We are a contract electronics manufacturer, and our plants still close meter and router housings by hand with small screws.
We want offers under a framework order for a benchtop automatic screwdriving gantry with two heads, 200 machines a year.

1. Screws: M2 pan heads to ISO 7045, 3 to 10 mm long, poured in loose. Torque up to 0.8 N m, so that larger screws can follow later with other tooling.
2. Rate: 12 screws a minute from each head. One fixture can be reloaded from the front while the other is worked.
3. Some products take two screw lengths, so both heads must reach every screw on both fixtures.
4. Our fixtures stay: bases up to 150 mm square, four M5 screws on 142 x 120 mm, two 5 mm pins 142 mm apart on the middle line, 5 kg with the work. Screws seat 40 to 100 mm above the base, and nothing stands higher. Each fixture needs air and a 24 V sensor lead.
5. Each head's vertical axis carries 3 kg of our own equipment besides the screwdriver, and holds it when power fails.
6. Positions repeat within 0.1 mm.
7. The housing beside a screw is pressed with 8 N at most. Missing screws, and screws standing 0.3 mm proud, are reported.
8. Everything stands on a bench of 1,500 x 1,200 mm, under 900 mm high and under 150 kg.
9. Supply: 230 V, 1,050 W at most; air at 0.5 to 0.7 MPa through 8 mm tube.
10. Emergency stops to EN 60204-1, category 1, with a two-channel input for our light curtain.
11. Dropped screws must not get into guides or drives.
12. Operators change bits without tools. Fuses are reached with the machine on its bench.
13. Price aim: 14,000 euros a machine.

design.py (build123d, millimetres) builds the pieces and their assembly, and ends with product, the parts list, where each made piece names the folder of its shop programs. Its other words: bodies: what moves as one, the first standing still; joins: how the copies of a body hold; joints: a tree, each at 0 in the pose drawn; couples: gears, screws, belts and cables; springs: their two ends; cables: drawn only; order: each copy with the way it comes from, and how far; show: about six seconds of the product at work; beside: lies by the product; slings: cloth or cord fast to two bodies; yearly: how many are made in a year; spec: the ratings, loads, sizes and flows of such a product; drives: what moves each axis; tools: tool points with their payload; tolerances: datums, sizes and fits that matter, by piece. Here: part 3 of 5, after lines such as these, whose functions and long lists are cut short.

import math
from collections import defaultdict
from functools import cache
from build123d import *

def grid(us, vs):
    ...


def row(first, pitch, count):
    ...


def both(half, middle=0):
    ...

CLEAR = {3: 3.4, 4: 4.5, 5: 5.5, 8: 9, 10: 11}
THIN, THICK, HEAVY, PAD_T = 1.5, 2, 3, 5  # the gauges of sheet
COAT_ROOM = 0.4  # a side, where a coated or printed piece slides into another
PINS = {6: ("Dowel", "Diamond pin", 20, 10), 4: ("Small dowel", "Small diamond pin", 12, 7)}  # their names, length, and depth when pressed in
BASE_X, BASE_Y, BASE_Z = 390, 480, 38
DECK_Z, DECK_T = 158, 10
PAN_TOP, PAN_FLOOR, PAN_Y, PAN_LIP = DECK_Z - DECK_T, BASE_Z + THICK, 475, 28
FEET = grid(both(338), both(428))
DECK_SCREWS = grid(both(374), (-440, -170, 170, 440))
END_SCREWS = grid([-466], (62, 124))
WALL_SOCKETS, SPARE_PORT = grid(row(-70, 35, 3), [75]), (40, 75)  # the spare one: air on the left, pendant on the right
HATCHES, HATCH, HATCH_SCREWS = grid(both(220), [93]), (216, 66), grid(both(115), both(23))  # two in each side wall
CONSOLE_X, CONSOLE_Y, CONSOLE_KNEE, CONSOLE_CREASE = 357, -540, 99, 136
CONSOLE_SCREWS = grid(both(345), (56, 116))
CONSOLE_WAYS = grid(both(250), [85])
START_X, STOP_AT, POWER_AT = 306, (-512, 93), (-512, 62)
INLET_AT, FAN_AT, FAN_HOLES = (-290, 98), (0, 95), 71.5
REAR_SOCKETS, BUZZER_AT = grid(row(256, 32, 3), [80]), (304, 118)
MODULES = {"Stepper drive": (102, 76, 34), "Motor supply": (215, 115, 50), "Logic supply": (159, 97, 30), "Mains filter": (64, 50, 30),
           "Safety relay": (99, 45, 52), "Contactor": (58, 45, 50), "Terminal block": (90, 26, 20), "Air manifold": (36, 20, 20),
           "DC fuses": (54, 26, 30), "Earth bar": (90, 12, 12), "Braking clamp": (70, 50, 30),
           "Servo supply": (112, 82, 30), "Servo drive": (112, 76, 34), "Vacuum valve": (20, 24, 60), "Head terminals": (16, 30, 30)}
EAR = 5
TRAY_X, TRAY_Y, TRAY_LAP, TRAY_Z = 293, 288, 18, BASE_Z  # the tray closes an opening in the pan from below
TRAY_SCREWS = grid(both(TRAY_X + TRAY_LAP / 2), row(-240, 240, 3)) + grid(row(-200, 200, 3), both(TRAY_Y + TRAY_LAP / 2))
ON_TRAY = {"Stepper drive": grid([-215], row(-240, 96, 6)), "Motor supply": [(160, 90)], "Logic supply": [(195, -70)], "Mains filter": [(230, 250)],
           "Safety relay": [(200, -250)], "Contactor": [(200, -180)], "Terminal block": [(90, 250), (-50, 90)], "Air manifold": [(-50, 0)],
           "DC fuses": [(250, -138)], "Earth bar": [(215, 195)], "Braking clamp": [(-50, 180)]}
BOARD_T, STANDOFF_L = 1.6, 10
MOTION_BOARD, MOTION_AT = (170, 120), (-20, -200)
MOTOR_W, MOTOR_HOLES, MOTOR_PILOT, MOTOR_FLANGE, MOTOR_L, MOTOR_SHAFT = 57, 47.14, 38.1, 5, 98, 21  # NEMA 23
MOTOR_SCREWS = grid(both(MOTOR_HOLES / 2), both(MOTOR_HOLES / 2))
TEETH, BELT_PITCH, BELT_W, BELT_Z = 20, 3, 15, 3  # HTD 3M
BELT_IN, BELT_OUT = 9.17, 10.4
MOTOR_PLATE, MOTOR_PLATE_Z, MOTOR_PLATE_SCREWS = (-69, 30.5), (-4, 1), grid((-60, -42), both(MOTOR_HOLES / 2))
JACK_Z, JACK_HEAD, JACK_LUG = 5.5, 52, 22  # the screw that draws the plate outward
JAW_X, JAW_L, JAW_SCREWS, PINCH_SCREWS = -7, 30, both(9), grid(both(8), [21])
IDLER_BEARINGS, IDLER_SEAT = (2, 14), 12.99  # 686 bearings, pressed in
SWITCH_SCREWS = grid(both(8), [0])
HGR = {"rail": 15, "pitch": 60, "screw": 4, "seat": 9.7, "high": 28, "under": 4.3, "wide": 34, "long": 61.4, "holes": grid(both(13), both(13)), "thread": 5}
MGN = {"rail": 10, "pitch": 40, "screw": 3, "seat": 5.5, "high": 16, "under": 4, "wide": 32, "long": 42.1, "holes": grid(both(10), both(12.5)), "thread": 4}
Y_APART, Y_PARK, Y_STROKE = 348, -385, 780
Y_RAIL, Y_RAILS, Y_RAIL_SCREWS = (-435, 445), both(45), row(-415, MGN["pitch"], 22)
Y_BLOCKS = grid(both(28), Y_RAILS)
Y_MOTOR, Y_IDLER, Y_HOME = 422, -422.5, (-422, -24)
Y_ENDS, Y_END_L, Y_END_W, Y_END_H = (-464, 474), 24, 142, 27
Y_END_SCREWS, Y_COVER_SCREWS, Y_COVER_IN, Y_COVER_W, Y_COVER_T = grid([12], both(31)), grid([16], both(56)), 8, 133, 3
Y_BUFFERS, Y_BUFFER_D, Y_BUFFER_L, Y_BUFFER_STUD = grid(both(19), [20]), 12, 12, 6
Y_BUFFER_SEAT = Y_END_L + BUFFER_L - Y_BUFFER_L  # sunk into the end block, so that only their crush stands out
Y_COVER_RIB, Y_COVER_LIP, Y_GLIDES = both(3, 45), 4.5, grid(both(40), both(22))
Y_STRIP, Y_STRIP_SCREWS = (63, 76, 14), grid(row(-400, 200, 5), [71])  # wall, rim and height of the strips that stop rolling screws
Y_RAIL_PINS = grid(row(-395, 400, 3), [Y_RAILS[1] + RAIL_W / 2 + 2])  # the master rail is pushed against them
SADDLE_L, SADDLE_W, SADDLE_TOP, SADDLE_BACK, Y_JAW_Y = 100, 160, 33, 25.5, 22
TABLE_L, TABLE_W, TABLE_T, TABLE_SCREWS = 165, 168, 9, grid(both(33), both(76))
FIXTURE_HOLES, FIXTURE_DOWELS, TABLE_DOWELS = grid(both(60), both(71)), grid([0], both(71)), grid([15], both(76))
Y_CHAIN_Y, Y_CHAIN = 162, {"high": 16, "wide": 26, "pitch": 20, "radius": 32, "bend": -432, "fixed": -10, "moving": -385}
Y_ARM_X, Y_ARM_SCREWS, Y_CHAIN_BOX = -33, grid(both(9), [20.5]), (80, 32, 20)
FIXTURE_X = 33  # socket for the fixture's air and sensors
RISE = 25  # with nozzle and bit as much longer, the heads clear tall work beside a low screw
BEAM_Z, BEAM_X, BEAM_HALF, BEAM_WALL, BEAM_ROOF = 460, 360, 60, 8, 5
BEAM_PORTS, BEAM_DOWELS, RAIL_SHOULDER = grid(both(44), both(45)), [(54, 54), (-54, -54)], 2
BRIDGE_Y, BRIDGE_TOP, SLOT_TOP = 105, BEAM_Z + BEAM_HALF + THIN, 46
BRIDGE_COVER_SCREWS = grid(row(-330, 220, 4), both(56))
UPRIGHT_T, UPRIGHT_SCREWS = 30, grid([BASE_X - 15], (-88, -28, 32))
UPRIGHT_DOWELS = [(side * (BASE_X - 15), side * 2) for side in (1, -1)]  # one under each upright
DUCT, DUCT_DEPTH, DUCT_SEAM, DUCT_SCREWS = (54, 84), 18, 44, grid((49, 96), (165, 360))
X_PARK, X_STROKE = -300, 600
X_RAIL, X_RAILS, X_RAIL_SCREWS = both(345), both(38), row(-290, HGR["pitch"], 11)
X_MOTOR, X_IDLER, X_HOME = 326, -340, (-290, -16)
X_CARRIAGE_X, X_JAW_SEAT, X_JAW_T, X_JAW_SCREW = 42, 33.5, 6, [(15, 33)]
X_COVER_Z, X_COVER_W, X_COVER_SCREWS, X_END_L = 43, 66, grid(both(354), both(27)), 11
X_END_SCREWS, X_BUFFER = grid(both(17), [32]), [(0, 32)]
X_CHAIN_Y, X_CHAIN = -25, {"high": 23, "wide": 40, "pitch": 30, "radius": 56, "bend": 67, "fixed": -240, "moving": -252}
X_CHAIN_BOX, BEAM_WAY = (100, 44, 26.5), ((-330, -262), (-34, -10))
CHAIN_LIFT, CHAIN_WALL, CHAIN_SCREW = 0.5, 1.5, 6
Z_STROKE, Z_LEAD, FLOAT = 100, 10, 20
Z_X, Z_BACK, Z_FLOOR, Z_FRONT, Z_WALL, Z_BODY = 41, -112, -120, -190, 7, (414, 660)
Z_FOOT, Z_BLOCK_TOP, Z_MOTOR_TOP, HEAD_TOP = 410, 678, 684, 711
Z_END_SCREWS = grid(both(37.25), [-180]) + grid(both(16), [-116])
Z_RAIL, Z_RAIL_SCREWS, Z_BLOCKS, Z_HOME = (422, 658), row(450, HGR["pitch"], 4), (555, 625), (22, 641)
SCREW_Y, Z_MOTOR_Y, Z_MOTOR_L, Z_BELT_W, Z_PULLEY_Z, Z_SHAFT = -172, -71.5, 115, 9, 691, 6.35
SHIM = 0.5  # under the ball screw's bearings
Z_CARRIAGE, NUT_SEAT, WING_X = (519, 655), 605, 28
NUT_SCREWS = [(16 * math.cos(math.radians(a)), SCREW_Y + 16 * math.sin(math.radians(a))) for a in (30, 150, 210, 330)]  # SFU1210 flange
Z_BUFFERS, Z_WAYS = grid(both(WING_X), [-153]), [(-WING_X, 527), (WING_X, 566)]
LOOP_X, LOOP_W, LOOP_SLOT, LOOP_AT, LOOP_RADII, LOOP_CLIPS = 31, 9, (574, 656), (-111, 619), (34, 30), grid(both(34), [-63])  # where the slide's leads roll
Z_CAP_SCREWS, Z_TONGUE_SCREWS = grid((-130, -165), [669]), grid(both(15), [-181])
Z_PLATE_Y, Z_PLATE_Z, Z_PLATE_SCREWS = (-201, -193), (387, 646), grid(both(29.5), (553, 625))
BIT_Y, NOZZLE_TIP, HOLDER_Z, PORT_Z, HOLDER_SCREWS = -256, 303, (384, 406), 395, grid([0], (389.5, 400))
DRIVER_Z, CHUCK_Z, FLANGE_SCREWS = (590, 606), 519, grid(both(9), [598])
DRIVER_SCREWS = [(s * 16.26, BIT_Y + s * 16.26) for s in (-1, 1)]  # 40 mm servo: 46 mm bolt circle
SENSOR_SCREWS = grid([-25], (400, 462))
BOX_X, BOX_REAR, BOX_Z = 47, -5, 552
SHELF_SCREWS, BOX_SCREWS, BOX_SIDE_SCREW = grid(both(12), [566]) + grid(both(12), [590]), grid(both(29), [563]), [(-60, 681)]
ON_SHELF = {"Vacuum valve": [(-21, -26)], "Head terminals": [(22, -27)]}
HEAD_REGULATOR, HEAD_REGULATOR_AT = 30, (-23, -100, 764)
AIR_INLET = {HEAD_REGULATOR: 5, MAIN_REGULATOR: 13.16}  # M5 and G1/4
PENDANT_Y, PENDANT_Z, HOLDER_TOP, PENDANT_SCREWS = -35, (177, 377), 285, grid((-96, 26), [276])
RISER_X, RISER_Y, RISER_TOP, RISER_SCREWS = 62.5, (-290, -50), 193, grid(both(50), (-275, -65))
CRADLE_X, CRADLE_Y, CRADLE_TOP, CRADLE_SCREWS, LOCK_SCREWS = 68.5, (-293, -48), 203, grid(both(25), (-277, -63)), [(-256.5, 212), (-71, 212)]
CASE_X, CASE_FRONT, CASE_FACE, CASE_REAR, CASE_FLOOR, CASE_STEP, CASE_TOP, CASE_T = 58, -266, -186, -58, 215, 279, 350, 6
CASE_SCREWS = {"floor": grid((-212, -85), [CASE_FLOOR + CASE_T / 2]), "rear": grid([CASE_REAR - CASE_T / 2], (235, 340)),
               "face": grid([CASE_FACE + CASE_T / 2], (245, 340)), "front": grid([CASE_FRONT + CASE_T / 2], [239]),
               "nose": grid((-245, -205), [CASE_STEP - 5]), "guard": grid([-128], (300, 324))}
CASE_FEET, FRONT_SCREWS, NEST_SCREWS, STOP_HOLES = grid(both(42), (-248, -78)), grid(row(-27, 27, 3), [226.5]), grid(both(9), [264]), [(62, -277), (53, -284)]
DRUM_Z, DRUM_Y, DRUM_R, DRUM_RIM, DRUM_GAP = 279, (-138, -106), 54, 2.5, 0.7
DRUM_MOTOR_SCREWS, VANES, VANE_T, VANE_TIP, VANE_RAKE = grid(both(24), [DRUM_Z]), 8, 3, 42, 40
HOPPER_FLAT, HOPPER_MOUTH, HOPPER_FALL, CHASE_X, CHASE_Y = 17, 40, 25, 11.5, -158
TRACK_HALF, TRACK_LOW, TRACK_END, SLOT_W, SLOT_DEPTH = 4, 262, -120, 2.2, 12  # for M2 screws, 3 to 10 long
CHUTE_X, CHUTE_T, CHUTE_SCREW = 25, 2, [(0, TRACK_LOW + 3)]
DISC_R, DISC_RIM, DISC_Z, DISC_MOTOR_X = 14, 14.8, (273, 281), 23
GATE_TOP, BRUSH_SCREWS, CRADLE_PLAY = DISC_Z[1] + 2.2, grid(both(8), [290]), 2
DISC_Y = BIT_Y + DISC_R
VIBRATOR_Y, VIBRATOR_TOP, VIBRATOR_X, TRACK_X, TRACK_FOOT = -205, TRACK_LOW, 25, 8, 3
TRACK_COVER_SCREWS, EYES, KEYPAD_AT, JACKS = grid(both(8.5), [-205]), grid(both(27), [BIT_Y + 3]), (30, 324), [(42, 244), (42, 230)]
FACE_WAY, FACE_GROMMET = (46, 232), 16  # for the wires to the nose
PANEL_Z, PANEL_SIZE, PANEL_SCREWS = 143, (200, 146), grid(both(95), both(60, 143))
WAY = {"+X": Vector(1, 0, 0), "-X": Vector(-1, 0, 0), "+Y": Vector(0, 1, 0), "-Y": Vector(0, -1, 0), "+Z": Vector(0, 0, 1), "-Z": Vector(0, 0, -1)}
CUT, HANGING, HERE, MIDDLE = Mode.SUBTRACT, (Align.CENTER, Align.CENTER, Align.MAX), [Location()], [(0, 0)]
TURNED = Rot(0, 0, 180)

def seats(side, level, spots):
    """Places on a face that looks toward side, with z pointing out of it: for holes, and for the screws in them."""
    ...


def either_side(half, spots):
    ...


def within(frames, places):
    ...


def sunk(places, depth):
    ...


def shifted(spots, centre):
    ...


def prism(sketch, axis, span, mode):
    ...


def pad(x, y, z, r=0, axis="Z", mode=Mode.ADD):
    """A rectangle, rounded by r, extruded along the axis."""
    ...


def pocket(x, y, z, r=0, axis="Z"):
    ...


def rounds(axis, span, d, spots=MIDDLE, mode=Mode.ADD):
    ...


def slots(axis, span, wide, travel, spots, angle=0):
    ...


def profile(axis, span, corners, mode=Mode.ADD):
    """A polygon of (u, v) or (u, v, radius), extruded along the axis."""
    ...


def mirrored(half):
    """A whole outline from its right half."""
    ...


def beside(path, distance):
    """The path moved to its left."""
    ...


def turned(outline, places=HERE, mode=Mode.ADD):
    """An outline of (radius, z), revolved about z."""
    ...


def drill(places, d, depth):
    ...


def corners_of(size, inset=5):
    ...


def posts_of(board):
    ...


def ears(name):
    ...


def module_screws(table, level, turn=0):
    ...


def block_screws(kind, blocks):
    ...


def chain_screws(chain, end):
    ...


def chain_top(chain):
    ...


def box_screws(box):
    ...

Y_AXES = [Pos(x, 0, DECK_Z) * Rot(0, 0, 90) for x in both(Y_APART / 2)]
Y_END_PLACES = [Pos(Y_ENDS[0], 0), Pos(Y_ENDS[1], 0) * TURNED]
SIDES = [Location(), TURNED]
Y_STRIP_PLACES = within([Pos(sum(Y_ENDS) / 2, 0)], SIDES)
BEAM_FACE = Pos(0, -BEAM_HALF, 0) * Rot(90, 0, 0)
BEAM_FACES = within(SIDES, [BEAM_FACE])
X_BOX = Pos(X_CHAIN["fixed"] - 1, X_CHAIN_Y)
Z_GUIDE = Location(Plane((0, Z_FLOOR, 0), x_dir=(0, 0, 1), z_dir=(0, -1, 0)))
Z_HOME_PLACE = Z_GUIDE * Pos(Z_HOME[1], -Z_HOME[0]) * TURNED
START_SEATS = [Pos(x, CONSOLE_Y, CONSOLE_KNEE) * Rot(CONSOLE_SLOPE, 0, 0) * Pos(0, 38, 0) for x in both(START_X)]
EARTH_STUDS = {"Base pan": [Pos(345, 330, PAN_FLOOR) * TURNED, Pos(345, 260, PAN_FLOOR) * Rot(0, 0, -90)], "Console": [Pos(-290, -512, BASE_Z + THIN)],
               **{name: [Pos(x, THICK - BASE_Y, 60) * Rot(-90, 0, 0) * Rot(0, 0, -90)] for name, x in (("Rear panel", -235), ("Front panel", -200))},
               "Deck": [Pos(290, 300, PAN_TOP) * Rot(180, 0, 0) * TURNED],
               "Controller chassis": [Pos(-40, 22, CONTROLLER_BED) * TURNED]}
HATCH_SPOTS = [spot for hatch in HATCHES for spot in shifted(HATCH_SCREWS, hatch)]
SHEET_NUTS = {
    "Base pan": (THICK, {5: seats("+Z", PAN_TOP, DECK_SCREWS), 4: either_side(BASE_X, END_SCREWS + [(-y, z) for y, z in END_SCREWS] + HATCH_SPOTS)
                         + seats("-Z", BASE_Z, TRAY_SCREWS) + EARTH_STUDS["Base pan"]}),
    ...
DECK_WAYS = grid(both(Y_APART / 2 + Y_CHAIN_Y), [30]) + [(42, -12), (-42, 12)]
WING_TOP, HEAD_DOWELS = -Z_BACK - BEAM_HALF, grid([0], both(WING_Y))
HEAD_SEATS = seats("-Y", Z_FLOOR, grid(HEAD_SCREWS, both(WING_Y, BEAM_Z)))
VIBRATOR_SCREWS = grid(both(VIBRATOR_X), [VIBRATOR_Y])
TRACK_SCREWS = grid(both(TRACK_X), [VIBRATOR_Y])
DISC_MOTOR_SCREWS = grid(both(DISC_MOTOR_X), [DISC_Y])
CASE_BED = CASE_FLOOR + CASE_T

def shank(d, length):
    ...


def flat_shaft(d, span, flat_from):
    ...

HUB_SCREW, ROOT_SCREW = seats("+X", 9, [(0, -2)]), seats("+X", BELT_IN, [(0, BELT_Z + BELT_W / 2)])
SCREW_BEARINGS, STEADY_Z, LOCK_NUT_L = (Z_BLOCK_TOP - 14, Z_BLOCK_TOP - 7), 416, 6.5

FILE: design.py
@cache
def make_fixture_socket():
    with BuildPart() as socket:
        pad(both(14), both(6), (0, 6), 1.5)
        rounds("Z", (6, 10), 10)
        drill(seats("+Z", 6, [(x, 0) for x, _ in Y_ARM_SCREWS]), CLEAR[3], 6)
    return socket.part


def chain(sizes, hung):
    """Links of two side plates and two crossbars. The moving end hangs under its bracket, or stands on it."""
    high, side, r, way = sizes["high"] / 2, sizes["wide"] / 2, sizes["radius"], math.copysign(1, sizes["bend"] - sizes["fixed"])
    low = CHAIN_LIFT + high

    def run(first, last, z):
        links = max(round(abs(last - first) / sizes["pitch"]), 1)
        return [(x, z) for x in row(first, (last - first) / links, links + 1)]

    turn = round(math.pi * r / sizes["pitch"])
    bow = [(sizes["bend"] + way * r * math.sin(a), low + r - r * math.cos(a)) for a in row(math.pi / turn, math.pi / turn, turn - 1)]
    pins = run(sizes["fixed"], sizes["bend"], low) + bow + run(sizes["bend"], sizes["moving"], low + 2 * r)
    with BuildPart() as links:
        profile("Y", both(side), beside(pins, high) + beside(pins, -high)[::-1])
        profile("Y", both(side - CHAIN_WALL), beside(pins, high - CHAIN_WALL) + beside(pins, CHAIN_WALL - high)[::-1], CUT)
        with BuildSketch() as gaps:
            for a, b in zip(pins, pins[2:]):
                across = math.degrees(math.atan2(b[1] - a[1], b[0] - a[0]))
                with Locations(Pos(*pins[pins.index(a) + 1]) * Rot(0, 0, across)):
                    Rectangle(0.4 * sizes["pitch"], 3 * high)
        prism(gaps.sketch, "Y", both(side - CHAIN_WALL), CUT)
        with BuildSketch() as seams:
            for a, pin, b in zip(pins, pins[1:], pins[2:]):
                with Locations(Pos(*pin) * Rot(0, 0, math.degrees(math.atan2(b[1] - a[1], b[0] - a[0])))):
                    Rectangle(1, 3 * high)
        for y in (-side, side):
            prism(seams.sketch, "Y", both(0.5, y), CUT)
        for end, z, up in (("fixed", 0, 1), ("moving", low + 2 * r + (low if hung else -low), -1 if hung else 1)):
            screws = chain_screws(sizes, end)
            pad(both(5, screws[0][0]), both(side), (z, z + up * (CHAIN_LIFT + CHAIN_WALL)))
            rounds("Z", both(3, z), CLEAR[3], screws, CUT)
            pocket(both(5, screws[0][0]), both(side - CHAIN_WALL), both(3, z + up * 2 * high))
    return links.part


@cache
def make_x_chain():
    return chain(X_CHAIN, hung=False)


@cache
def make_y_chain():
    return chain(Y_CHAIN, hung=True)


@cache
def make_driver():
    with BuildPart() as driver:
        face = DRIVER_Z[1]
        pad(both(20), both(20), (face, face + 6), 2)
        turned([(0, 550), (13, 550), (14.98, 553), (14.98, face), (19, face), (19, 688), (18, 688), (18, 706), (16, 708), (0, 708)])
        drill(seats("+Z", face + 6, shifted(DRIVER_SCREWS, (0, -BIT_Y))), CLEAR[4], 6)
        rounds("Z", (550, 585), 8.06, mode=CUT)
        rounds("Z", (560, 575), 14.2, mode=CUT)
    return driver.part


BIT_TOP, BIT_GROOVE, BIT_FLAT = CHUCK_Z + 18, CHUCK_Z + 5, 8  # a 4 mm half-moon shank


@cache
def make_driver_spindle():
    """Its quick-change chuck drives the bit by a flat and holds it by two balls; the sleeve that frees them stands out under the cover."""
    with BuildPart() as spindle:
        turned([(2.4, CHUCK_Z), (6, CHUCK_Z), (7, CHUCK_Z + 1), (7, CHUCK_Z + 10), (6, CHUCK_Z + 10), (6, 549.5), (4, 549.5), (4, 560.05), (7, 560.05), (7, 574.95),
                (4, 574.95), (4, 584.9), (0, 584.9), (0, BIT_TOP), (2, BIT_TOP), (2, CHUCK_Z + 0.4)])
        pad((1.52, 3), both(2), (BIT_TOP - BIT_FLAT + 1, BIT_TOP))
        with Locations(*[(0, y, BIT_GROOVE) for y in both(2.9)]):
            Sphere(1.25)
    return spindle.part


@cache
def make_bit():
    with BuildPart() as bit:
        tip = NOZZLE_TIP + 4
        groove = [(1.99, BIT_GROOVE - 1.1), (1.6, BIT_GROOVE - 0.5), (1.6, BIT_GROOVE + 0.5), (1.99, BIT_GROOVE + 1.1)]
        turned([(0, tip), (0.4, tip), (1.5, tip + 2.5), (1.5, HOLDER_Z[0] - 2), (1.99, HOLDER_Z[0]), *groove, (1.99, BIT_TOP - 0.8), (1.5, BIT_TOP), (0, BIT_TOP)])
        pocket((1.5, 3), both(2), (BIT_TOP - BIT_FLAT, BIT_TOP))
        for x, y in grid((-1, 1), (-1, 1)):
            pocket((0.3 * x, 2 * x), (0.3 * y, 2 * y), (tip, tip + 3.5))
    return bit.part


@cache
def make_depth_sensor():
    with BuildPart() as sensor:
        x, back = SENSOR_SCREWS[0][0], Z_PLATE_Y[0]
        pad(both(4.5, x), (back - 3, back), (SENSOR_SCREWS[0][1] - 4, SENSOR_SCREWS[1][1] + 4), 4, "Y")
        profile("Y", (back - 14, back), shifted(mirrored([(7, 406), (7, 440), (2.5, 452)]), (x, 0)))
        drill(seats("-Y", back - 3, SENSOR_SCREWS), CLEAR[3], 3)
    return sensor.part


# ---------------------------------------------------------------- bought electrics and pneumatics

@cache
def make_module(name):
    """A cased unit on a base plate; its terminals lie along its top."""
    length, wide, high = MODULES[name]
    with BuildPart() as unit:
        pad(both(length / 2 + 2 * EAR - 1), both(min(wide / 2, 12)), (0, 2), 2)
        pad(both(length / 2), both(wide / 2), (0, high), 1.5)
        drill(seats("+Z", 2, ears(name)), CLEAR[3], 2)
        if wide > 60:
            slots("Z", (high - 1, high), 3, wide / 3, grid(row(12 - length / 2, 8, int(length / 8) - 2), [-wide / 5]), 90)
        if length > 50:
            rounds("Z", (high - 2, high), 3.5, grid(row(8 - length / 2, 6, int(length / 6) - 2), [wide / 2 - 5]), CUT)
    return unit.part


@cache
def make_foot():
    with BuildPart() as foot:
        turned([(0, 0), (29, 0), (30, 1.5), (30, 12), (27, 16), (20, 27), (9, 31), (5, 31), (5, 58), (0, 58)])
    return foot.part


@cache
def make_lifting_eye():
    """Its ring stands along x, in line with the slings."""
    with BuildPart() as eye:
        turned(shank(8, 13) + [(4, 0), (10, 0), (10, 6), (0, 6)])
        rounds("Y", both(4), 35, [(0, 18.5)])
        rounds("Y", both(4), 20, [(0, 18.5)], CUT)
    return eye.part


@cache
def make_stud_foot(d, high, stud):
    with BuildPart() as foot:
        turned([(0, -high), (d / 2 - 1.5, -high), (d / 2, 2 - high), (d / 2, 0), (stud / 2, 0), (stud / 2, 5), (0, 5)])
    return foot.part


def panel_unit(front, depth):
    """A round unit with an M16 x 1 neck through its panel, whose face is z = 0."""
    with BuildPart() as unit:
        turned([(0, -depth), (7.3, -depth), (7.3, -10), (8, -10), (8, 0), *front])
    return unit.part


@cache
def make_start_button():
    return panel_unit([(11, 0), (11, 1), (9.5, 2.5), (8, 2.5), (8, 1.5), (7.5, 1.5), (7.5, 3), (0, 3.5)], 26)


@cache
def make_stop_button():
    return panel_unit([(10, 0), (10, 8), (0, 8)], 30)


@cache
def make_stop_cap():
    with BuildPart() as cap:
        turned([(0, 8), (11, 8), (12.5, 9.5), (12.5, 14), (11, 16), (0, 17)])
    return cap.part


@cache
def make_socket():
    return panel_unit([(9.5, 0), (9.5, 2), (8, 2), (8, 8), (6.5, 8), (6.5, 2), (0, 2)], 14)


@cache
def make_plugged_socket():
    return panel_unit([(9.5, 0), (9.5, 10), (8, 10), (8, 20), (5, 24), (0, 24)], 14)


@cache
def make_buzzer():
    return panel_unit([(10, 0), (10, 6), (8, 8), (0, 8)], 28)


@cache
def make_vacuum_filter():
    with BuildPart() as bowl:
        turned([(0, -12), (7.3, -12), (7.3, -10), (8, -10), (8, 0), (11, 0), (11, 6), (10, 6), (10, 30), (11, 30), (11, 35), (4, 35), (4, 38), (2, 38), (2, 34), (0, 34)])
        pad(both(11), (8, 14), (0, 30), 2, "Y")
        rounds("Y", (14, 23), 6, grid(both(7), [22]))
    return bowl.part


@cache
def make_jack():
    with BuildPart() as jack:
        turned([(0, -14), (3, -14), (3, -9), (4, -9), (4, 0), (6, 0), (6, 3), (4.5, 5), (2, 5), (2, -3), (0, -3)])
    return jack.part


@cache
def make_rocker():
    with BuildPart() as switch:
        pad(both(9.5), both(6.35), (-11, 0))
        pad(both(3.9), both(2.4), (-17, -11))
        pad(both(10.5), both(7.5), (0, 2))
        profile("Y", both(5), [(-8.3, 2), (8.3, 2), (8.3, 5), (0, 3.2), (-8.3, 3)])
    return switch.part


@cache
def make_mains_inlet():
    with BuildPart() as inlet:
        pad(both(13.7), both(23.7), (-28, 0), 2)
        pad(both(25), both(28), (0, 3), 5)
        pocket(both(12), (-21, -3), (-14, 3), 3)
        pad(both(10), (9, 22), (3, 6), 1)
        drill(seats("+Z", 3, grid(both(20), [0])), CLEAR[3], 3)
    return inlet.part


@cache
def make_fan():
    with BuildPart() as fan:
        pad(both(40), both(40), (-25, 0), 5)
        rounds("Z", (-25, 0), 76, mode=CUT)
        rounds("Z", (-23, -2), 30)
        pad(both(39), both(2), (-5, -2))
        with BuildSketch(Plane.XY.offset(-20)), PolarLocations(24, 7):
            Rectangle(24, 3, rotation=25)
        extrude(amount=13)
        drill(seats("+Z", 0, corners_of((FAN_HOLES, FAN_HOLES), 0)), CLEAR[4], 25)
    return fan.part


def regulator_ports(w):
    return {"gauge": seats("-X", -w / 2, [(0, -0.85 * w)]), "inlet": seats("+Y", w / 2, [(0, -0.83 * w)]),
            "elbow": seats("+X", w / 2, [(0, -0.47 * w)]) if w == HEAD_REGULATOR else seats("-X", -w / 2, [(12, -18)])}


@cache
def make_regulator(w):
    """The valve body, under the bonnet; the large one has a filter bowl and a rectangular gauge."""
    with BuildPart() as body:
        pad(both(w / 2), both(w / 2), (-1.4 * w, -0.3 * w), 2)
        plugged = seats("-Y", -w / 2, [(0, -0.83 * w)])
        turned([(0, -4), (0.15 * w, -4), (0.15 * w, 1.5), (0.3 * w, 1.5), (0.3 * w, -5), (0, -5)], plugged)
        drill(plugged, 0.3 * w, 4)
        drill(regulator_ports(w)["inlet"], AIR_INLET[w], 0.7 * AIR_INLET[w] + 1.5)
        drill(regulator_ports(w)["elbow"], 5, 5)
        if w == HEAD_REGULATOR:
            rounds("Z", (-51, -1.4 * w), 22)
            drill(regulator_ports(w)["gauge"], 10, 6)
        else:
            turned([(0, -125), (4, -125), (4, -116), (13, -112), (17, -102), (17, -1.4 * w), (0, -1.4 * w)])
            pad((-w / 2 - 9, -w / 2), (-18, 5), (-52, -22), 2, "X")
    return body.part


@cache
def make_regulator_knob(w):
    with BuildPart() as knob:
        r = 0.45 * w
        pad(both(w / 2), both(w / 2), (-0.3 * w, 0), 5)
        turned([(0, 0), (r, 0), (r, 0.35 * w), (r - 0.3, 0.35 * w), (r - 0.8, 1.3 * w), (r - 2.5, 1.35 * w), (0, 1.35 * w)])
        with BuildSketch(Plane.XY.offset(0.5 * w)), PolarLocations(r + 0.5, 12):
            Circle(1.8)
        extrude(amount=w, mode=CUT)
    return knob.part


@cache
def make_gauge():
    with BuildPart() as gauge:
        turned([(0, -5), (5, -5), (5, 0), (7, 0), (7, 12), (15, 12), (15, 25), (13.5, 25), (13.5, 24), (0, 24)])
    return gauge.part


ELBOW_OUT, ELBOW_L = 12, 19


@cache
def make_elbow():
    """Its M5 stud points to -z, its tube port to +x."""
    with BuildPart() as elbow:
        turned([(0, -3.5), (2.5, -3.5), (2.5, 0), (4.5, 0), (4.5, 6), (5.5, 6), (5.5, 17.5), (0, 17.5)])
        rounds("X", (0, ELBOW_L - 4), 10.8, [(0, ELBOW_OUT)])
        rounds("X", (0, ELBOW_L), 9.6, [(0, ELBOW_OUT)])
        rounds("X", (0, ELBOW_L), 2.5, [(0, ELBOW_OUT)], CUT)
        rounds("Z", (-3.5, ELBOW_OUT + 2), 2.8, mode=CUT)
    return elbow.part


@cache
def make_air_stud(thread, tube):
    with BuildPart() as stud:
        bore, r = 0.3 * tube, tube / 2 + 4
        turned([(bore, -0.7 * thread), (thread / 2, -0.7 * thread), (thread / 2, 0), (r, 0), (r, 16), (tube / 2 + 0.05, 16), (tube / 2 + 0.05, 4), (bore, 4)])
    return stud.part


@cache
def make_vacuum_switch():
    with BuildPart() as switch:
        pad(both(17), both(17), (0, 22), 2)
        pad(both(21), both(22), (22, 31), 2)
        pocket(both(14), (-9, 14), (30, 31))
        for x in (-10, 0, 10):
            pad(both(3.5, x), (-16, -12), (31, 32), 1)
        drill(seats("-Z", 0, grid([0], both(10))), 3, 6)
    return switch.part


@cache
def make_pane(wide, high):
    with BuildPart() as pane:
        pad(both(wide / 2), both(high / 2), (0, 0.8))
    return pane.part


@cache
def make_touch_panel():
    with BuildPart() as panel:
        x, y = PANEL_SIZE[0] / 2, PANEL_SIZE[1] / 2
        pad(both(x), both(y), (0, 10), 3)
        chamfer(panel.edges().group_by(Axis.Z)[-1], 1.5)
        pocket(both(91), both(67), (9, 10))
        pad(both(x - 11), both(y - 8), (-32, 0), 3)
        drill(seats("-Z", 0, shifted(PANEL_SCREWS, (0, -PANEL_Z))), 3, 7)
    return panel.part


@cache
def make_panel_glass():
    with BuildPart() as glass:
        pad(both(91), both(45, 1), (9, 9.8))
        pocket(both(74), both(39.5, 1.5), (9, 9.8))
    return glass.part

@cache
def make_pendant():
    with BuildPart() as pendant:
        back = BASE_X + 1
        profile("Y", both(60, PENDANT_Y), [(back, HOLDER_TOP), (back + 38, HOLDER_TOP), (back + 41, HOLDER_TOP + 14, 20), (back + 41, PENDANT_Z[1], 8), (back, PENDANT_Z[1], 6)])
        pad((back, back + 38), both(46.5, PENDANT_Y), (PENDANT_Z[0], HOLDER_TOP + 12), 7, "Y")
        pocket((back + 40, back + 42), both(46, PENDANT_Y), (310, 362), 2, "X")  # screen
        for y, z in grid(row(PENDANT_Y - 33, 22, 4), row(194, 18, 4)):  # keys
            pocket((back + 37.4, back + 39), both(8, y), both(6, z), 2, "X")
    return pendant.part


@cache
def make_keypad():
    with BuildPart() as keypad:
        pad(both(22.5), both(17), (0, 1.5), 2)
        pad(both(16), both(11), (-10, 0), 4)
        rounds("Z", (1.5, 2.3), 8, grid((-15, -2, 14), [-9]))
        rounds("Z", (1.5, 2.3), 4, [(6, -9)])
    return keypad.part


@cache
def make_eye():
    with BuildPart() as eye:
        pad(both(6), both(5), (0, 5), 1.5)
        drill(seats("+Z", 5, MIDDLE), CLEAR[3], 5)
        drill(either_side(6, [(-3, 3)]), 1.5, 0.5)  # the lens, level with the screw's head
    return eye.part


@cache
def make_brush():
    """Its wedge of bristles sweeps off the track what doesn't hang in the slot."""
    with BuildPart() as brush:
        wall = CASE_FACE + CASE_T
        pad(both(CHASE_X - 0.5), (wall, wall + 3), (286, 294))
        profile("Z", (GATE_TOP, 294), [(-5, wall + 2), (5, wall + 2), (0, wall + 20)])
        drill(seats("+Y", wall + 3, BRUSH_SCREWS), CLEAR[3], 3)
    return brush.part


@cache
def make_vibrator():
    with BuildPart() as vibrator:
        pad(both(VIBRATOR_X + 5), both(14), (CASE_BED, CASE_BED + 3), 2)
        pad(both(19), both(14), (CASE_BED, VIBRATOR_TOP))
        pocket(both(19), both(12), (CASE_BED + 24, CASE_BED + 24.5))
        drill(seats("+Z", CASE_BED + 3, grid(both(VIBRATOR_X), [0])), CLEAR[3], 3)
        drill(seats("+Z", VIBRATOR_TOP, grid(both(TRACK_X), [0])), 3, 8)
    return vibrator.part


def gear_motor(d, span, ear_z, ear_x, shaft):
    with BuildPart() as motor:
        rounds("Z", span, d)
        pad(both(ear_x + 4.5), both(4.5), ear_z, 4)
        rounds("Z", ear_z, CLEAR[3], grid(both(ear_x), [0]), CUT)
        rounds("Z", (span[1] - 10, span[1]), shaft + 0.06, mode=CUT)
    return motor.part


@cache
def make_drum_motor():
    return gear_motor(37, (0, 31), (0, 2), DRUM_MOTOR_SCREWS[1][0], 6)


@cache
def make_disc_motor():
    return gear_motor(28, (-20, 0), (-2, 0), DISC_MOTOR_X, 5)


@cache
def make_output_shaft(d, start, end):
    with BuildPart() as shaft:
        flat_shaft(d, (start + 0.05, end), start + 12)
    return shaft.part


# ---------------------------------------------------------------- assembly, step by step

PLACES, BODIES, ORDER, JOINS, JOINTS, COUPLES, DRIVES, SLINGS, COILS, TOOLS, CABLES = defaultdict(list), defaultdict(list, frame=[]), *([] for _ in range(9))


LOCKED = ", thread lock"  # a dry patch, on every screw that travels, turns or shakes


def listed(vector):
    return [round(v, 4) + 0 for v in vector]


class Fitter:
    """Puts copies into one frame and onto one body, and notes each step."""

    def __init__(self, frame=Location(), body="frame", steps=ORDER):
        self.frame, self.body, self.steps = frame, body, steps

    def at(self, place):
        return Fitter(self.frame * place, self.body, self.steps)

    def on(self, body):
        return Fitter(self.frame, body, self.steps)

    def aside(self):
        return Fitter(self.frame, self.body, [])

    def point(self, *xyz):
        return listed((self.frame * Pos(*xyz)).position)

    def way(self, way):
        return listed((self.frame * Pos(WAY.get(way, way) if isinstance(way, str) else way)).position - self.frame.position)

    def copy(self, name, place=Location()):
        PLACES[name].append(self.frame * place)
        BODIES[self.body].append(f"{name}-{len(PLACES[name])}")
        return BODIES[self.body][-1]

    def step(self, copies, way="+Z", travel=150):
        self.steps.append({"put": copies, "from": self.way(way), "travel": travel} if self.steps else {"put": copies})
        return copies

    def put(self, name, places=HERE, way="+Z", travel=150):
        return self.step([self.copy(name, place) for place in places], way, travel)

    def sheet(self, name, way="+Z", travel=150):
        """A folded piece, with its clinch nuts pressed in first."""
        group, (t, sizes) = self.aside() if self.steps else self, SHEET_NUTS[name]
        copy, = group.put(name)
        for d, places in sizes.items():
            join("press", group.screw(f"Clinch nut M{d}", behind(places, t), travel=6), copy)
        if group is not self:
            self.bring(group, f"{copy} with its nuts", way, travel)
        return copy

    def screw(self, name, places, way="+Z", travel=40):
        """Each copy comes along its own axis."""
        by_way, name = defaultdict(list), name + LOCKED * (" screw M" in name and self.body != "frame")
        for place in places:
            by_way[tuple(self.at(place).way(way))].append(self.copy(name, place))
        self.steps += [{"put": copies, "from": list(axis), "travel": travel} for axis, copies in by_way.items()]
        return [copy for copies in by_way.values() for copy in copies]

    def bring(self, group, name, way="+Z", travel=150):
        ORDER.append({"group": name, "steps": group.steps})
        self.step(["@" + name], way, travel)

    def wind(self, name):  # a belt is a closed loop, slipped over its pulleys with the motor slid inward
        self.steps.append({"put": [self.copy(name)], "in_place": "wound"})
        return self.steps[-1]["put"][0]

    def joint(self, name, kind, at, axis, travel=None):
        JOINTS.append({"name": name, "type": kind, "on": self.body, "moves": name, "at": self.point(*at), "axis": self.way(axis), **({"range": travel} if travel else {})})
        return self.on(name)


def join(how, copies, to):
    JOINS.extend([copy, to, how] for copy in copies)


def behind(places, sheet):
    return within(places, [Pos(0, 0, -sheet) * Rot(180, 0, 0)])


def upright_seat(side, level, spot):
    """A seat whose x stands upright, for rockers and elbows."""
    return Location(Plane(seats(side, level, [spot])[0].position, x_dir=(0, 0, 1), z_dir=WAY[side]))


def facing(level, spot):
    """A seat on a face toward the front, with x to the right."""
    return Pos(spot[0], level, spot[1]) * Rot(90, 0, 0)


def fit_panel_units(unit, name, places, sheet):
    unit.screw(name, places, travel=45)
    unit.screw("Panel nut", behind(places, sheet), travel=32)


def fit_earth(unit, name):
    for stud in map(unit.at, EARTH_STUDS[name]):
        stud.put("Earth lock washer", travel=20)
        stud.put("Earth lug", [Pos(0, 0, 0.8)], travel=20)
        stud.put("Earth screw", [Pos(0, 0, 1.6)], travel=20)


def fit_bonded(unit, d, length, places):
    """Screws that earth a painted panel: the serrated washer under each head cuts through the paint."""
    name, thick = {3: ("Panel lock washer", 0.6), 4: ("Earth lock washer", 0.8)}[d]
    unit.screw(name, places, travel=20)
    unit.screw(f"Button screw M{d}x{length}", sunk(places, -thick))


def fit_pins(unit, d, side, level, spots, bed):
    """A round dowel, and a diamond pin whose lands stand across the line between the two."""
    first, second = (seat.position for seat in sunk(seats(side, level, spots), PINS[d][3]))
    for name, foot in zip(PINS[d], (first, second)):
        seat = Location(Plane(foot, x_dir=WAY[side].cross(second - first), z_dir=WAY[side]))
        join("press", unit.screw(name, [seat], travel=30), bed)  # the round one is m6 in H7, tapped in


def fit_sockets(unit, mains, places, sheet):
    """Mains, link and screwdriver, each keyed so that it takes only its own plug."""
    for name, place in zip((mains, "Link socket", "Tool socket"), places):
        fit_panel_units(unit, name, [place], sheet)


def fit_modules(unit, table, level, turn=0):
    for name, spots in table.items():
        unit.put(name, [Pos(*spot, level) * Rot(0, 0, turn) for spot in spots])
    unit.screw("Button screw M3x6", module_screws(table, level + 2, turn))


def fit_board(unit, name, size, sheet):
    """The unit's frame lies on the far face of the sheet."""
    join("press", unit.screw("Standoff", seats("+Z", 0, posts_of(size)), "-Z", 20), sheet)
    unit.put(name, [Pos(0, 0, STANDOFF_L)], travel=60)
    unit.screw("Button screw M3x6", seats("+Z", STANDOFF_L + BOARD_T, posts_of(size)))


def fit_base(base):
    pan = base.sheet("Base pan")
    stiffeners = base.put("Base stiffener", SIDES)
    join("weld", stiffeners, pan)  # spot welds
    for x, y in FEET:
        corner = base.at(Pos(x, y, PAN_FLOOR + THICK) * SIDES[y > 0])
        plate = corner.put("Foot pad", travel=30)
        join("weld", plate, stiffeners[y < 0])
        join("weld", corner.put("Weld nut", [Pos(0, 0, PAD_T)], travel=30), plate[0])
    base.screw("Foot lock nut", seats("-Z", BASE_Z, FEET), travel=20)
    base.put("Levelling foot", seats("+Z", 0, FEET), "-Z", 70)
    for side, face in ((-1, "-X"), (1, "+X")):
        fit_sockets(base, "Mains socket", seats(face, side * BASE_X, WALL_SOCKETS[::side]), THICK)
        fit_panel_units(base, "Pendant socket" if side > 0 else "Air bulkhead", seats(face, side * BASE_X, [SPARE_PORT]), THICK)
    fit_earth(base, "Base pan")

    front = base.aside()
    console = front.sheet("Console")
    join("weld", [front.sheet("Left console end", "-X", 40), front.sheet("Right console end", "+X", 40)], console)
    fit_earth(front, "Console")
    fit_panel_units(front, "Reset button", seats("+X", CONSOLE_X, [POWER_AT]), THICK)
    fit_panel_units(front, "Start button", START_SEATS, THIN)
    for face, x in (("-X", -CONSOLE_X), ("+X", CONSOLE_X)):
        seat, = seats(face, x, [STOP_AT])
        front.step([front.copy("Stop button", seat), front.copy("Stop cap", seat)], face, 45)
        front.screw("Panel nut", behind([seat], THICK), travel=30)
    join("snap", front.screw("Rocker switch", [upright_seat("-X", -CONSOLE_X, POWER_AT)]), "Left console end-1")
    back = front.aside()
    panel = back.sheet("Front panel")
    fit_earth(back, "Front panel")
    front.bring(back, "front panel", "+Y")
    join("snap", front.screw("Console grommet", seats("+Y", THICK - BASE_Y, CONSOLE_WAYS), travel=15), panel)
    front.screw("Button screw M4x8", seats("+Y", THICK - BASE_Y, CONSOLE_SCREWS))

    rear = base.at(TURNED).aside()
    rear.sheet("Rear panel")
    fit_earth(rear, "Rear panel")
    rear.put("Mains inlet", [facing(-BASE_Y, INLET_AT)], "-Y", 50)
    rear.screw("Button screw M3x8", seats("-Y", -BASE_Y - 3, shifted(grid(both(20), [0]), INLET_AT)))
    fit_panel_units(rear, "Guard socket", seats("-Y", -BASE_Y, REAR_SOCKETS[:1]), THICK)
    fit_panel_units(rear, "Signal socket", seats("-Y", -BASE_Y, REAR_SOCKETS[1:]), THICK)
    fit_panel_units(rear, "Buzzer", seats("-Y", -BASE_Y, [BUZZER_AT]), THICK)
    rear.put("Fan", [facing(THICK - BASE_Y, FAN_AT)], "+Y", 50)
    fan_screws = seats("-Y", -BASE_Y, shifted(corners_of((FAN_HOLES, FAN_HOLES), 0), FAN_AT))
    rear.screw("Cap screw M4x35", fan_screws)
    rear.screw("Nut M4", behind(fan_screws, THICK + 25), travel=15)
    for group, name, end in ((front, "console", base), (rear, "rear panel", base.at(TURNED))):
        end.bring(group, name, "-Y", 80)
        end.screw("Button screw M4x8", either_side(BASE_X + COAT_ROOM + THICK, END_SCREWS))


def fit_electrics(base):
    """Last of all, with the machine on trestles: the leads are plugged in at the lowered tray, and then it is closed."""
    tray = base.aside()
    sheet = tray.sheet("Electrics tray")
    fit_board(tray.at(Pos(*MOTION_AT, TRAY_Z - THICK)), "Motion board", MOTION_BOARD, sheet)
    fit_modules(tray, ON_TRAY, TRAY_Z)
    base.bring(tray, "electrics", "-Z", 100)
    base.screw("Button screw M4x8", seats("-Z", TRAY_Z - THICK, TRAY_SCREWS), travel=15)
    for wall in map(base.at, SIDES):
        wall.put("Hatch", [Pos(BASE_X, *hatch) for hatch in HATCHES], "+X", 20)
        fit_bonded(wall, 4, 8, seats("+X", BASE_X + THIN, HATCH_SPOTS[::4]))
        wall.screw("Button screw M4x8", seats("+X", BASE_X + THIN, [spot for spot in HATCH_SPOTS if spot not in HATCH_SPOTS[::4]]))


def fit_z_pulley(unit):
    wheel, = unit.put("Z pulley", travel=40)
    unit.screw("Set screw M4x5", sunk(HUB_SCREW, 9 - 5 - (Z_SHAFT / 2 - 0.5)), travel=12)
    return wheel


def fit_belt_motor(axis, name, x, plate):
    """The motor is screwed to its plate from behind, and drops through the bed with its pulley on."""
    motor, face = axis.at(Pos(x, 0, 0)).aside(), MOTOR_PLATE_Z[0]
    turning = motor.joint(name + " motor", "hinge", (0, 0, 0), "+Z")
    parts = motor.step([motor.copy("Axis motor", Pos(0, 0, face)), turning.copy("Axis rotor", Pos(0, 0, face))])
    motor.put(plate, travel=40)
    motor.screw("Cap screw M4x10" + LOCKED, seats("-Z", face - MOTOR_FLANGE, MOTOR_SCREWS), travel=110)
    wheel, = turning.put("Axis pulley", travel=40)
    turning.screw("Set screw M3x4", sunk(ROOT_SCREW, BELT_IN - 4 - 3.5), travel=12)
    axis.bring(motor, name + " motor", "+Z", 120)
    axis.screw("Button screw M4x10" + LOCKED, seats("+Z", MOTOR_PLATE_Z[1], shifted(MOTOR_PLATE_SCREWS, (x, 0))))
    DRIVES.append({"joint": name, "by": parts, "rated": 75, "peak": 125, "speed": 800, "brake": False})
    return wheel


def fit_jack_screw(axis, x):
    """It draws the motor's plate outward; the plate's screws are tightened once the belt has its 65 N a strand."""
    axis.screw("Cap screw M4x35", seats("+X", x + JACK_HEAD, [(0, JACK_Z)]), travel=50)


def fit_belt(axis, name, idler_x, belt_name, wheel, bed):
    hub = axis.at(Pos(idler_x, 0, 0))
    join("press", hub.put("Idler axle", travel=40), bed)
    group = hub.aside()
    turning = group.joint(name + " idler", "hinge", (0, 0, 0), "+Z")
    idler, = turning.put("Idler")
    for z, way in zip(IDLER_BEARINGS, ("-Z", "+Z")):
        if way == "+Z":
            group.put("Idler spacer", [Pos(0, 0, IDLER_BEARINGS[0] + 5)], travel=20)
        outer, _ = group.step([turning.copy("Idler outer ring", Pos(0, 0, z)), group.copy("Idler inner ring", Pos(0, 0, z))], way, 20)
        join("press", [outer], idler)
    hub.bring(group, name + " idler", travel=40)
    hub.put("Clip", [Pos(0, 0, IDLER_BEARINGS[1] + 5)], "-X", 15)
    band = axis.wind(belt_name)
    COUPLES.append({"follows": name + " idler", "drive": name + " motor", "between": [idler, wheel], "belt": band})
    return band


def fit_jaw(carriage, name, jaw_name, wheel, band):
    clamp = carriage.at(Pos(JAW_X, 0, 0))
    jaw, = clamp.put(jaw_name, travel=40)
    clamp.put("Belt plate", travel=40)
    clamp.screw("Button screw M3x8", seats("-Y", BELT_IN - 3, PINCH_SCREWS), travel=12)
    COUPLES.append({"follows": name + " motor", "drive": name, "ratio": -360 / (TEETH * BELT_PITCH), "between": [wheel, jaw], "belt": band})


def fit_rails(unit, name, kind, across, screws):
    unit.put(name, [Pos(0, y) for y in across], travel=40)
    unit.screw({3: "Cap screw M3x12", 4: "Cap screw M4x16"}[kind["screw"]], seats("+Z", kind["seat"], grid(screws, across)))


def fit_home_switch(unit):
    unit.put("Home switch", travel=40)
    unit.screw("Cap screw M3x16", seats("+Z", 10, SWITCH_SCREWS))


def fit_deck(base):
    """Presenters, tables and bridge are built on the deck while its underside is open; then it is lowered on the pan."""
    deck = base.aside()
    plate, = deck.put("Deck")
    fit_earth(deck, "Deck")
    join("press", deck.put("Deck seal", [Pos(*way, DECK_Z) * Rot(0, 0, 90) for way in DECK_WAYS[2:]], travel=20), plate)
    fit_pins(deck, 6, "+Z", DECK_Z, UPRIGHT_DOWELS, plate)
    for n, side in enumerate(SIDES, 1):
        fit_presenter(deck.at(side), n)
    for place, name, side in zip(Y_AXES, TABLES, (1, -1)):
        fit_table(deck.at(place), name, side, plate)
    bridge = deck.at(Pos(0, 0, RISE)).aside()
    fit_bridge(bridge)
    deck.bring(bridge, "bridge", travel=220)
    deck.screw("Cap screw M8x30", within(SIDES, seats("-Z", PAN_TOP, UPRIGHT_SCREWS)))
    base.bring(deck, "deck")
    base.screw("Flat screw M5x16", seats("+Z", DECK_Z, DECK_SCREWS))


def fit_table(axis, name, side, deck):
    wheel = fit_belt_motor(axis, name, Y_MOTOR, "Y motor plate")
    join("press", axis.put("Small dowel", seats("+Z", 1 - DECK_T, Y_RAIL_PINS), travel=30), deck)
    fit_rails(axis, "Y rail", MGN, Y_RAILS, Y_RAIL_SCREWS)
    axis.put("Y strip", Y_STRIP_PLACES, travel=40)
    axis.screw("Button screw M3x8", within(Y_STRIP_PLACES, seats("+Z", THIN, Y_STRIP_SCREWS)))
    fit_home_switch(axis.at(Pos(*Y_HOME)))
    band = fit_belt(axis, name, Y_IDLER, "Y belt", wheel, deck)
    slide = axis.at(Pos(Y_PARK, 0, 0)).joint(name, "slide", (0, 0, MGN["high"]), "+X", [0, Y_STROKE])
    for x in sorted({x for x, _ in Y_BLOCKS}, reverse=True):
        slide.put("Miniature block", [Pos(x, y) for y in Y_RAILS], "-X", 110)
    fit_jaw(slide, name, "Y belt jaw", wheel, band)
    saddle, = slide.put("Saddle", travel=50)
    join("glue", slide.put("Glide", [Pos(*spot, SADDLE_BACK) for spot in Y_GLIDES], travel=15), saddle)  # self-adhesive
    fit_pins(slide, 4, "+Z", SADDLE_TOP, TABLE_DOWELS, saddle)
    slide.screw("Cap screw M3x8", seats("+Z", SADDLE_BACK - 4.5, block_screws(MGN, Y_BLOCKS)))
    slide.screw("Cap screw M3x10", seats("+Z", SADDLE_BACK - 4.5, shifted(grid(JAW_SCREWS, [Y_JAW_Y]), (JAW_X, 0))))
    for k, (end, piece) in enumerate(zip(Y_END_PLACES, ("Y end block", "Y motor block"))):
        block = axis.at(end).aside()
        block.put(piece)
        block.screw("Y buffer", seats("+X", Y_BUFFER_SEAT, Y_BUFFERS))
        axis.bring(block, f"{name} end {k + 1}", travel=50)
        axis.at(end).screw("Cap screw M5x25", seats("+Z", Y_END_H - 10, Y_END_SCREWS))
    fit_jack_screw(axis, Y_MOTOR)
    axis.put("Y cover", [Pos(0, 0, Y_END_H)], travel=40)
    axis.screw("Button screw M3x10", within(Y_END_PLACES, seats("+Z", Y_END_H + Y_COVER_T, Y_COVER_SCREWS)))
    arm = slide.at(Pos(Y_ARM_X, 0, 0) * SIDES[side < 0])
    lane = axis.at(Pos(0, side * Y_CHAIN_Y))
    SLINGS.append([*lane.put("Y chain", travel=100), axis.body, name])
    lane.screw("Button screw M3x8", seats("+Z", CHAIN_LIFT + CHAIN_WALL, chain_screws(Y_CHAIN, "fixed")))
    arm.put("Y chain bracket", travel=100)
    arm.screw("Button screw M3x8", seats("+Y", SADDLE_W / 2 + HEAVY, Y_ARM_SCREWS), travel=15)
    lane.on(name).screw("Button screw M3x10", seats("+Z", chain_top(Y_CHAIN) + CHAIN_LIFT + HEAVY, chain_screws(Y_CHAIN, "moving")))
    lane.on(name).screw("Chain nut", seats("-Z", chain_top(Y_CHAIN) - CHAIN_WALL, chain_screws(Y_CHAIN, "moving")), travel=20)
    socket = slide.at(Pos(FIXTURE_X, 0, 0) * SIDES[side < 0])
    socket.put("Fixture socket", [Pos(0, SADDLE_W / 2, Y_ARM_SCREWS[0][1]) * Rot(-90, 0, 0)], "+Y", 20)
    socket.screw("Button screw M3x10", seats("+Y", SADDLE_W / 2 + 6, Y_ARM_SCREWS), travel=15)
    hood = lane.at(Pos(Y_CHAIN["fixed"] + 1, 0) * TURNED)
    hood.put("Y chain box", travel=40)
    hood.screw("Button screw M3x8", seats("+Z", THIN, box_screws(Y_CHAIN_BOX)))
    top = slide.at(Pos(0, 0, SADDLE_TOP))
    table, = top.put("Table", travel=60)
    top.screw("Cap screw M4x12", seats("+Z", TABLE_T - 4.4, TABLE_SCREWS))
    TOOLS.append({"on": table, "at": top.point(0, 0, TABLE_T), "payload_kg": 5})


def fit_presenter(side, n):
    side.put("Riser", travel=60)
    side.screw("Cap screw M5x25", seats("+Z", RISER_TOP - 18, RISER_SCREWS))
    side.put("Cradle", travel=60)
    side.screw("Flat screw M4x16", seats("+Z", CRADLE_TOP, CRADLE_SCREWS))
    case = side.aside()

    def fasten(face, *names):
        case.screw("Button screw M3x6" + LOCKED, seats(face, (CASE_X + THICK) * WAY[face].X, [spot for name in names for spot in CASE_SCREWS[name]]))

    case.put("Presenter floor")
    case.put("Presenter foot", seats("+Z", CASE_FLOOR, CASE_FEET), "-Z", 30)
    case.put("Vibrator", [Pos(0, VIBRATOR_Y)])
    case.screw("Button screw M3x8" + LOCKED, seats("+Z", CASE_BED + 3, VIBRATOR_SCREWS))
    case.put("Track")
    case.screw("Button screw M3x8" + LOCKED, seats("+Z", VIBRATOR_TOP + TRACK_FOOT, TRACK_SCREWS))
    case.put("Presenter front", way="-Y")
    case.screw("Flat screw M3x12" + LOCKED, seats("-Y", CASE_FRONT, FRONT_SCREWS))
    case.put("Presenter side", [Pos(-CASE_X - THICK, 0)], "-X")
    fasten("-X", "floor", "front")

    nose, escapement = case.aside(), case.at(Pos(0, DISC_Y)).aside()
    disc = escapement.joint(f"disc {n}", "hinge", (0, 0, CASE_STEP), "+Z")
    under = Pos(0, 0, CASE_STEP - 10)
    DRIVES.append({"joint": disc.body, "by": escapement.step([escapement.copy("Disc motor", under), disc.copy("Disc shaft", under * Rot(0, 0, 45))]), "rated": 0.03, "peak": 0.05, "speed": 180})
    disc.put("Escapement disc", travel=30)
    disc.screw("Set screw M3x12", within([Rot(0, 0, 45)], seats("+X", 2 + 12, [(0, sum(DISC_Z) / 2)])))
    nose.put("Presenter nose")
    nose.bring(escapement, f"escapement {n}", "-Z", 40)
    nose.screw("Button screw M3x6" + LOCKED, seats("-Z", CASE_STEP - 12, DISC_MOTOR_SCREWS))
    nose.put("Screw eye", [Pos(*spot, CASE_STEP) for spot in EYES], travel=30)
    nose.screw("Button screw M3x8" + LOCKED, seats("+Z", CASE_STEP + 5, EYES))
    nose.put("Track cover", travel=30)
    nose.screw("Cap screw M3x10" + LOCKED, seats("+Z", CASE_STEP + 5, TRACK_COVER_SCREWS))
    case.bring(nose, f"presenter nose {n}", travel=100)
    fasten("-X", "nose")
    case.put("Nest plate", way="-Y", travel=30)
    case.screw("Cap screw M3x8" + LOCKED, seats("-Y", CASE_FRONT - THIN, NEST_SCREWS))
    face = case.aside()
    wall, = face.put("Presenter face")
    join("snap", face.screw("Presenter grommet", seats("+Y", CASE_FACE + CASE_T, [FACE_WAY]), travel=15), wall)
    case.bring(face, f"presenter face {n}", "+Y")
    fasten("-X", "face")
    pad_place = facing(CASE_FACE, KEYPAD_AT)
    keypad, _ = case.step([case.copy("Keypad", pad_place), case.copy("Counter window", pad_place * Pos(-2, 6, 1.5))], "-Y", 40)
    join("glue", [keypad], wall)  # self-adhesive
    case.put("Brush", way="+Y", travel=20)
    case.screw("Button screw M3x8" + LOCKED, seats("+Y", CASE_FACE + CASE_T + 3, BRUSH_SCREWS))
    store = case.aside()
    guard = store.sheet("Drum guard")
    hopper = store.put("Hopper", way="-Y", travel=60)
    join("weld", hopper, guard)
    join("weld", store.put("Wire chase", way="-Y", travel=60), hopper[0])
    case.bring(store, f"hopper {n}", "+Y")
    fasten("-X", "guard")
    case.put("Chute", way="+Y")
    case.screw("Button screw M3x8" + LOCKED, seats("+Y", TRACK_END + CHUTE_T, CHUTE_SCREW))

    rear = case.aside()
    rear.put("Presenter rear")
    rear.screw("Jack", seats("+Y", CASE_REAR, JACKS))
    axle = rear.at(facing(CASE_REAR - CASE_T, (0, DRUM_Z)))
    drum = axle.joint(f"drum {n}", "hinge", (0, 0, 30), "+Z")
    DRIVES.append({"joint": drum.body, "by": axle.step([axle.copy("Drum motor"), drum.copy("Drum shaft")], travel=60), "rated": 0.3, "peak": 0.6, "speed": 120})
    rear.screw("Button screw M3x6" + LOCKED, seats("-Y", CASE_REAR - CASE_T - 2, DRUM_MOTOR_SCREWS))
    hub = drum.at(Pos(0, 0, CASE_REAR - CASE_T - DRUM_Y[1]))
    hub.put("Scoop drum", travel=40)
    hub.screw("Set screw M4x8", seats("+X", 2.5 + 8, [(0, -5)]))
    case.bring(rear, f"presenter rear {n}", "+Y")
    fasten("-X", "rear")
    case.put("Presenter side", [Pos(CASE_X, 0)], "+X")
    fasten("+X", *CASE_SCREWS)
    lid = case.put("Presenter lid", travel=30)
    for end in (wall, guard):
        join("rests", lid, end)
    side.bring(case, f"presenter {n}", travel=170)
    side.screw("Set screw M4x8" + LOCKED, seats("+X", CASE_X + THICK + 8, LOCK_SCREWS), travel=15)


def fit_bridge(base):
    """The uprights are pinned and screwed to the beam's faced ends, and the bridge goes on the deck as one."""
    beam = base.at(Pos(0, 0, BEAM_Z))
    bed, = beam.put("Beam")
    for name, face in zip(CARRIAGES, BEAM_FACES):
        axis = beam.at(face)
        wheel = fit_belt_motor(axis, name, X_MOTOR, "X motor plate")
        fit_rails(axis, "X rail", HGR, X_RAILS, X_RAIL_SCREWS)
        fit_home_switch(axis.at(Pos(*X_HOME)))
        band = fit_belt(axis, name, X_IDLER, "X belt", wheel, bed)
        slide = axis.at(Pos(X_PARK, 0, 0)).joint(name, "slide", (0, 0, HGR["high"]), "+X", [0, X_STROKE])
        fit_jaw(slide, name, "X belt jaw", wheel, band)
        slide.put("Rail block", [Pos(0, y) for y in X_RAILS], "-X", 110)
        carriage, = slide.put("X carriage", travel=50)
        fit_pins(slide, 4, "+Z", WING_TOP, HEAD_DOWELS, carriage)
        slide.screw("Cap screw M4x10", seats("+Z", HGR["high"] + 10 - 4.4, block_screws(HGR, grid([0], X_RAILS))))
        slide.screw("Button screw M4x12", seats("+X", X_JAW_SEAT + X_JAW_T, X_JAW_SCREW))
    for name, side in zip(("Right upright", "Left upright"), SIDES):
        post = base.at(side).aside()
        fit_pins(post, 6, "-X", BEAM_X, shifted(BEAM_DOWELS, (0, BEAM_Z)), *post.put(name))
        post.put("Duct cover", way="-X", travel=30)
        post.screw("Button screw M3x6", seats("-X", BEAM_X, DUCT_SCREWS))
        for face in (BEAM_FACE, Rot(180, 0, 0) * BEAM_FACE):
            block = post.at(Pos(0, 0, BEAM_Z) * face)
            block.put("X end block", way="-X", travel=40)
            block.screw("Cap screw M4x16", seats("-X", BEAM_X - X_END_L + 5, X_END_SCREWS))
            block.screw("X buffer", seats("-X", BEAM_X, X_BUFFER))
        base.at(side).bring(post, name.lower(), "+X", 60)
        beam.at(side).screw("Cap screw M8x35", seats("+X", BASE_X - 9, BEAM_PORTS), travel=50)
        fit_jack_screw(beam.at(side * BEAM_FACE), X_MOTOR)
    for name, turn in (("Lower bridge cover", Rot(180, 0, 0)), ("Upper bridge cover", Location())):
        beam.at(turn).put(name, travel=30)
        beam.at(turn).screw("Button screw M3x6", seats("+Z", BEAM_HALF + THIN, BRIDGE_COVER_SCREWS), travel=15)
    for side, face in zip(SIDES, BEAM_FACES):
        cover = beam.at(face * Pos(0, 0, X_COVER_Z))
        cover.put("X cover", travel=40)
        cover.screw("Button screw M3x6", seats("+Z", 2, X_COVER_SCREWS))
        hood = base.at(side * X_BOX * Pos(0, 0, BRIDGE_TOP))
        hood.put("X chain box", travel=40)
        hood.screw("Button screw M3x8", seats("+Z", THIN, box_screws(X_CHAIN_BOX)))


def fit_regulator(unit, w, name, sheet):
    """The unit's frame lies under the bracket."""
    unit.step([unit.copy(name), unit.copy(name + " knob")], "-Z", 80)
    unit.put(name + " nut", [Pos(0, 0, sheet)], travel=60)
    seat, = regulator_ports(w)["elbow"]
    down = Location(Plane(seat.position, x_dir=(0, 0, -1), z_dir=(seat * Pos(0, 0, 1)).position - seat.position))
    unit.screw("Regulator elbow", [down], travel=15)
    unit.screw(name + " inlet", regulator_ports(w)["inlet"], travel=20)

def fit_z_axis(head, n):
    name = f"z {n}"
    head.put("Z body", way="-Y", travel=60)
    head.screw("Button screw M5x16", HEAD_SEATS)
    guide = head.at(Z_GUIDE)
    fit_rails(guide, "Z rail", HGR, [0], Z_RAIL_SCREWS)
    fit_home_switch(head.at(Z_HOME_PLACE))
    slide = head.joint(name, "slide", (0, Z_FLOOR - HGR["high"], sum(Z_BLOCKS) / 2), "-Z", [0, Z_STROKE])
    for z in Z_BLOCKS:
        guide.on(name).put("Rail block", [Pos(z, 0)], "+X", 160)
    slide.put("Z carriage", way="-Y", travel=80)
    guide.on(name).screw("Cap screw M4x8", seats("+Z", HGR["high"] + 8 - 4.4, block_screws(HGR, grid(Z_BLOCKS, [0]))))
    line = head.at(Pos(0, SCREW_Y))
    screw = line.joint(name + " screw", "hinge", (0, 0, Z_BLOCK_TOP), "+Z")
    pair = head.step([screw.copy("Ball screw"), slide.copy("Ball nut")], travel=280)
    COUPLES.append({"follows": screw.body, "drive": name, "ratio": 360 / Z_LEAD, "between": pair, "unit": True})
    slide.screw("Cap screw M4x16", seats("+Z", NUT_SEAT + 10, NUT_SCREWS), travel=70)

    foot = head.aside()
    foot.put("Z foot")
    foot.screw("Buffer", seats("+Z", Z_BODY[0], Z_BUFFERS))
    steady = Pos(0, SCREW_Y, STEADY_Z)
    rings = foot.step([foot.copy("Steady outer ring", steady), foot.on(screw.body).copy("Steady inner ring", steady)], travel=20)
    join("press", rings[1:], pair[0])
    head.bring(foot, name + " foot", "-Z", 40)
    head.screw("Button screw M4x12", seats("-Z", Z_FOOT, Z_END_SCREWS))
    block = head.aside()
    block.put("Z bearing block")
    block.screw("Buffer", seats("-Z", Z_BODY[1], Z_BUFFERS))
    head.bring(block, name + " bearing block", travel=60)
    line.put("Bearing shim", [Pos(0, 0, SCREW_BEARINGS[0] - SHIM)], travel=60)
    for z in SCREW_BEARINGS:
        line.step([line.copy("Thrust outer ring", Pos(0, 0, z)), screw.copy("Thrust inner ring", Pos(0, 0, z))], travel=50)
    screw.put("Bearing lock nut", [Pos(0, 0, Z_BLOCK_TOP)], travel=40)

    shelf = head.sheet("Head shelf", "+Y", 60)
    head.screw("Button screw M4x8", seats("+Y", Z_BACK + THICK, SHELF_SCREWS))
    fit_modules(head, ON_SHELF, BOX_Z + THICK)
    join("glue", head.put("Cable clip", [Pos(*spot, BOX_Z + THICK) for spot in LOOP_CLIPS], travel=20), shelf)  # self-adhesive
    plate = head.aside()
    plate.put("Z motor plate")
    motor = plate.at(Pos(0, Z_MOTOR_Y, Z_BLOCK_TOP))
    turning = motor.joint(name + " motor", "hinge", (0, 0, 0), "+Z")
    parts = motor.step([motor.copy("Z motor"), turning.copy("Z rotor")], "-Z", 40)
    DRIVES.append({"joint": name, "by": parts, "rated": 300, "peak": 600, "speed": 250, "brake": True})
    motor.screw("Cap screw M4x16", seats("-Z", -MOTOR_FLANGE, MOTOR_SCREWS), travel=130)
    motor.screw("Nut M4", seats("+Z", Z_MOTOR_TOP - Z_BLOCK_TOP, MOTOR_SCREWS), travel=15)
    driving = fit_z_pulley(turning.at(Pos(0, 0, Z_PULLEY_Z - Z_BLOCK_TOP)))
    head.bring(plate, name + " motor")
    head.screw("Cap screw M4x35", seats("+Z", Z_MOTOR_TOP, Z_END_SCREWS), travel=50)
    driven = fit_z_pulley(screw.at(Pos(0, 0, Z_PULLEY_Z)))
    band = head.at(Pos(0, 0, Z_PULLEY_Z) * Rot(0, 0, 90)).wind("Z belt")
    COUPLES.append({"follows": turning.body, "drive": screw.body, "between": [driving, driven], "belt": band})
    head.put("Z strip", way="-Y", travel=40)
    head.put("Z cover", way="-Y", travel=100)
    head.screw("Button screw M3x6", either_side(Z_X + THIN, Z_CAP_SCREWS) + seats("-Z", Z_FOOT - THIN, Z_TONGUE_SCREWS))
    return slide
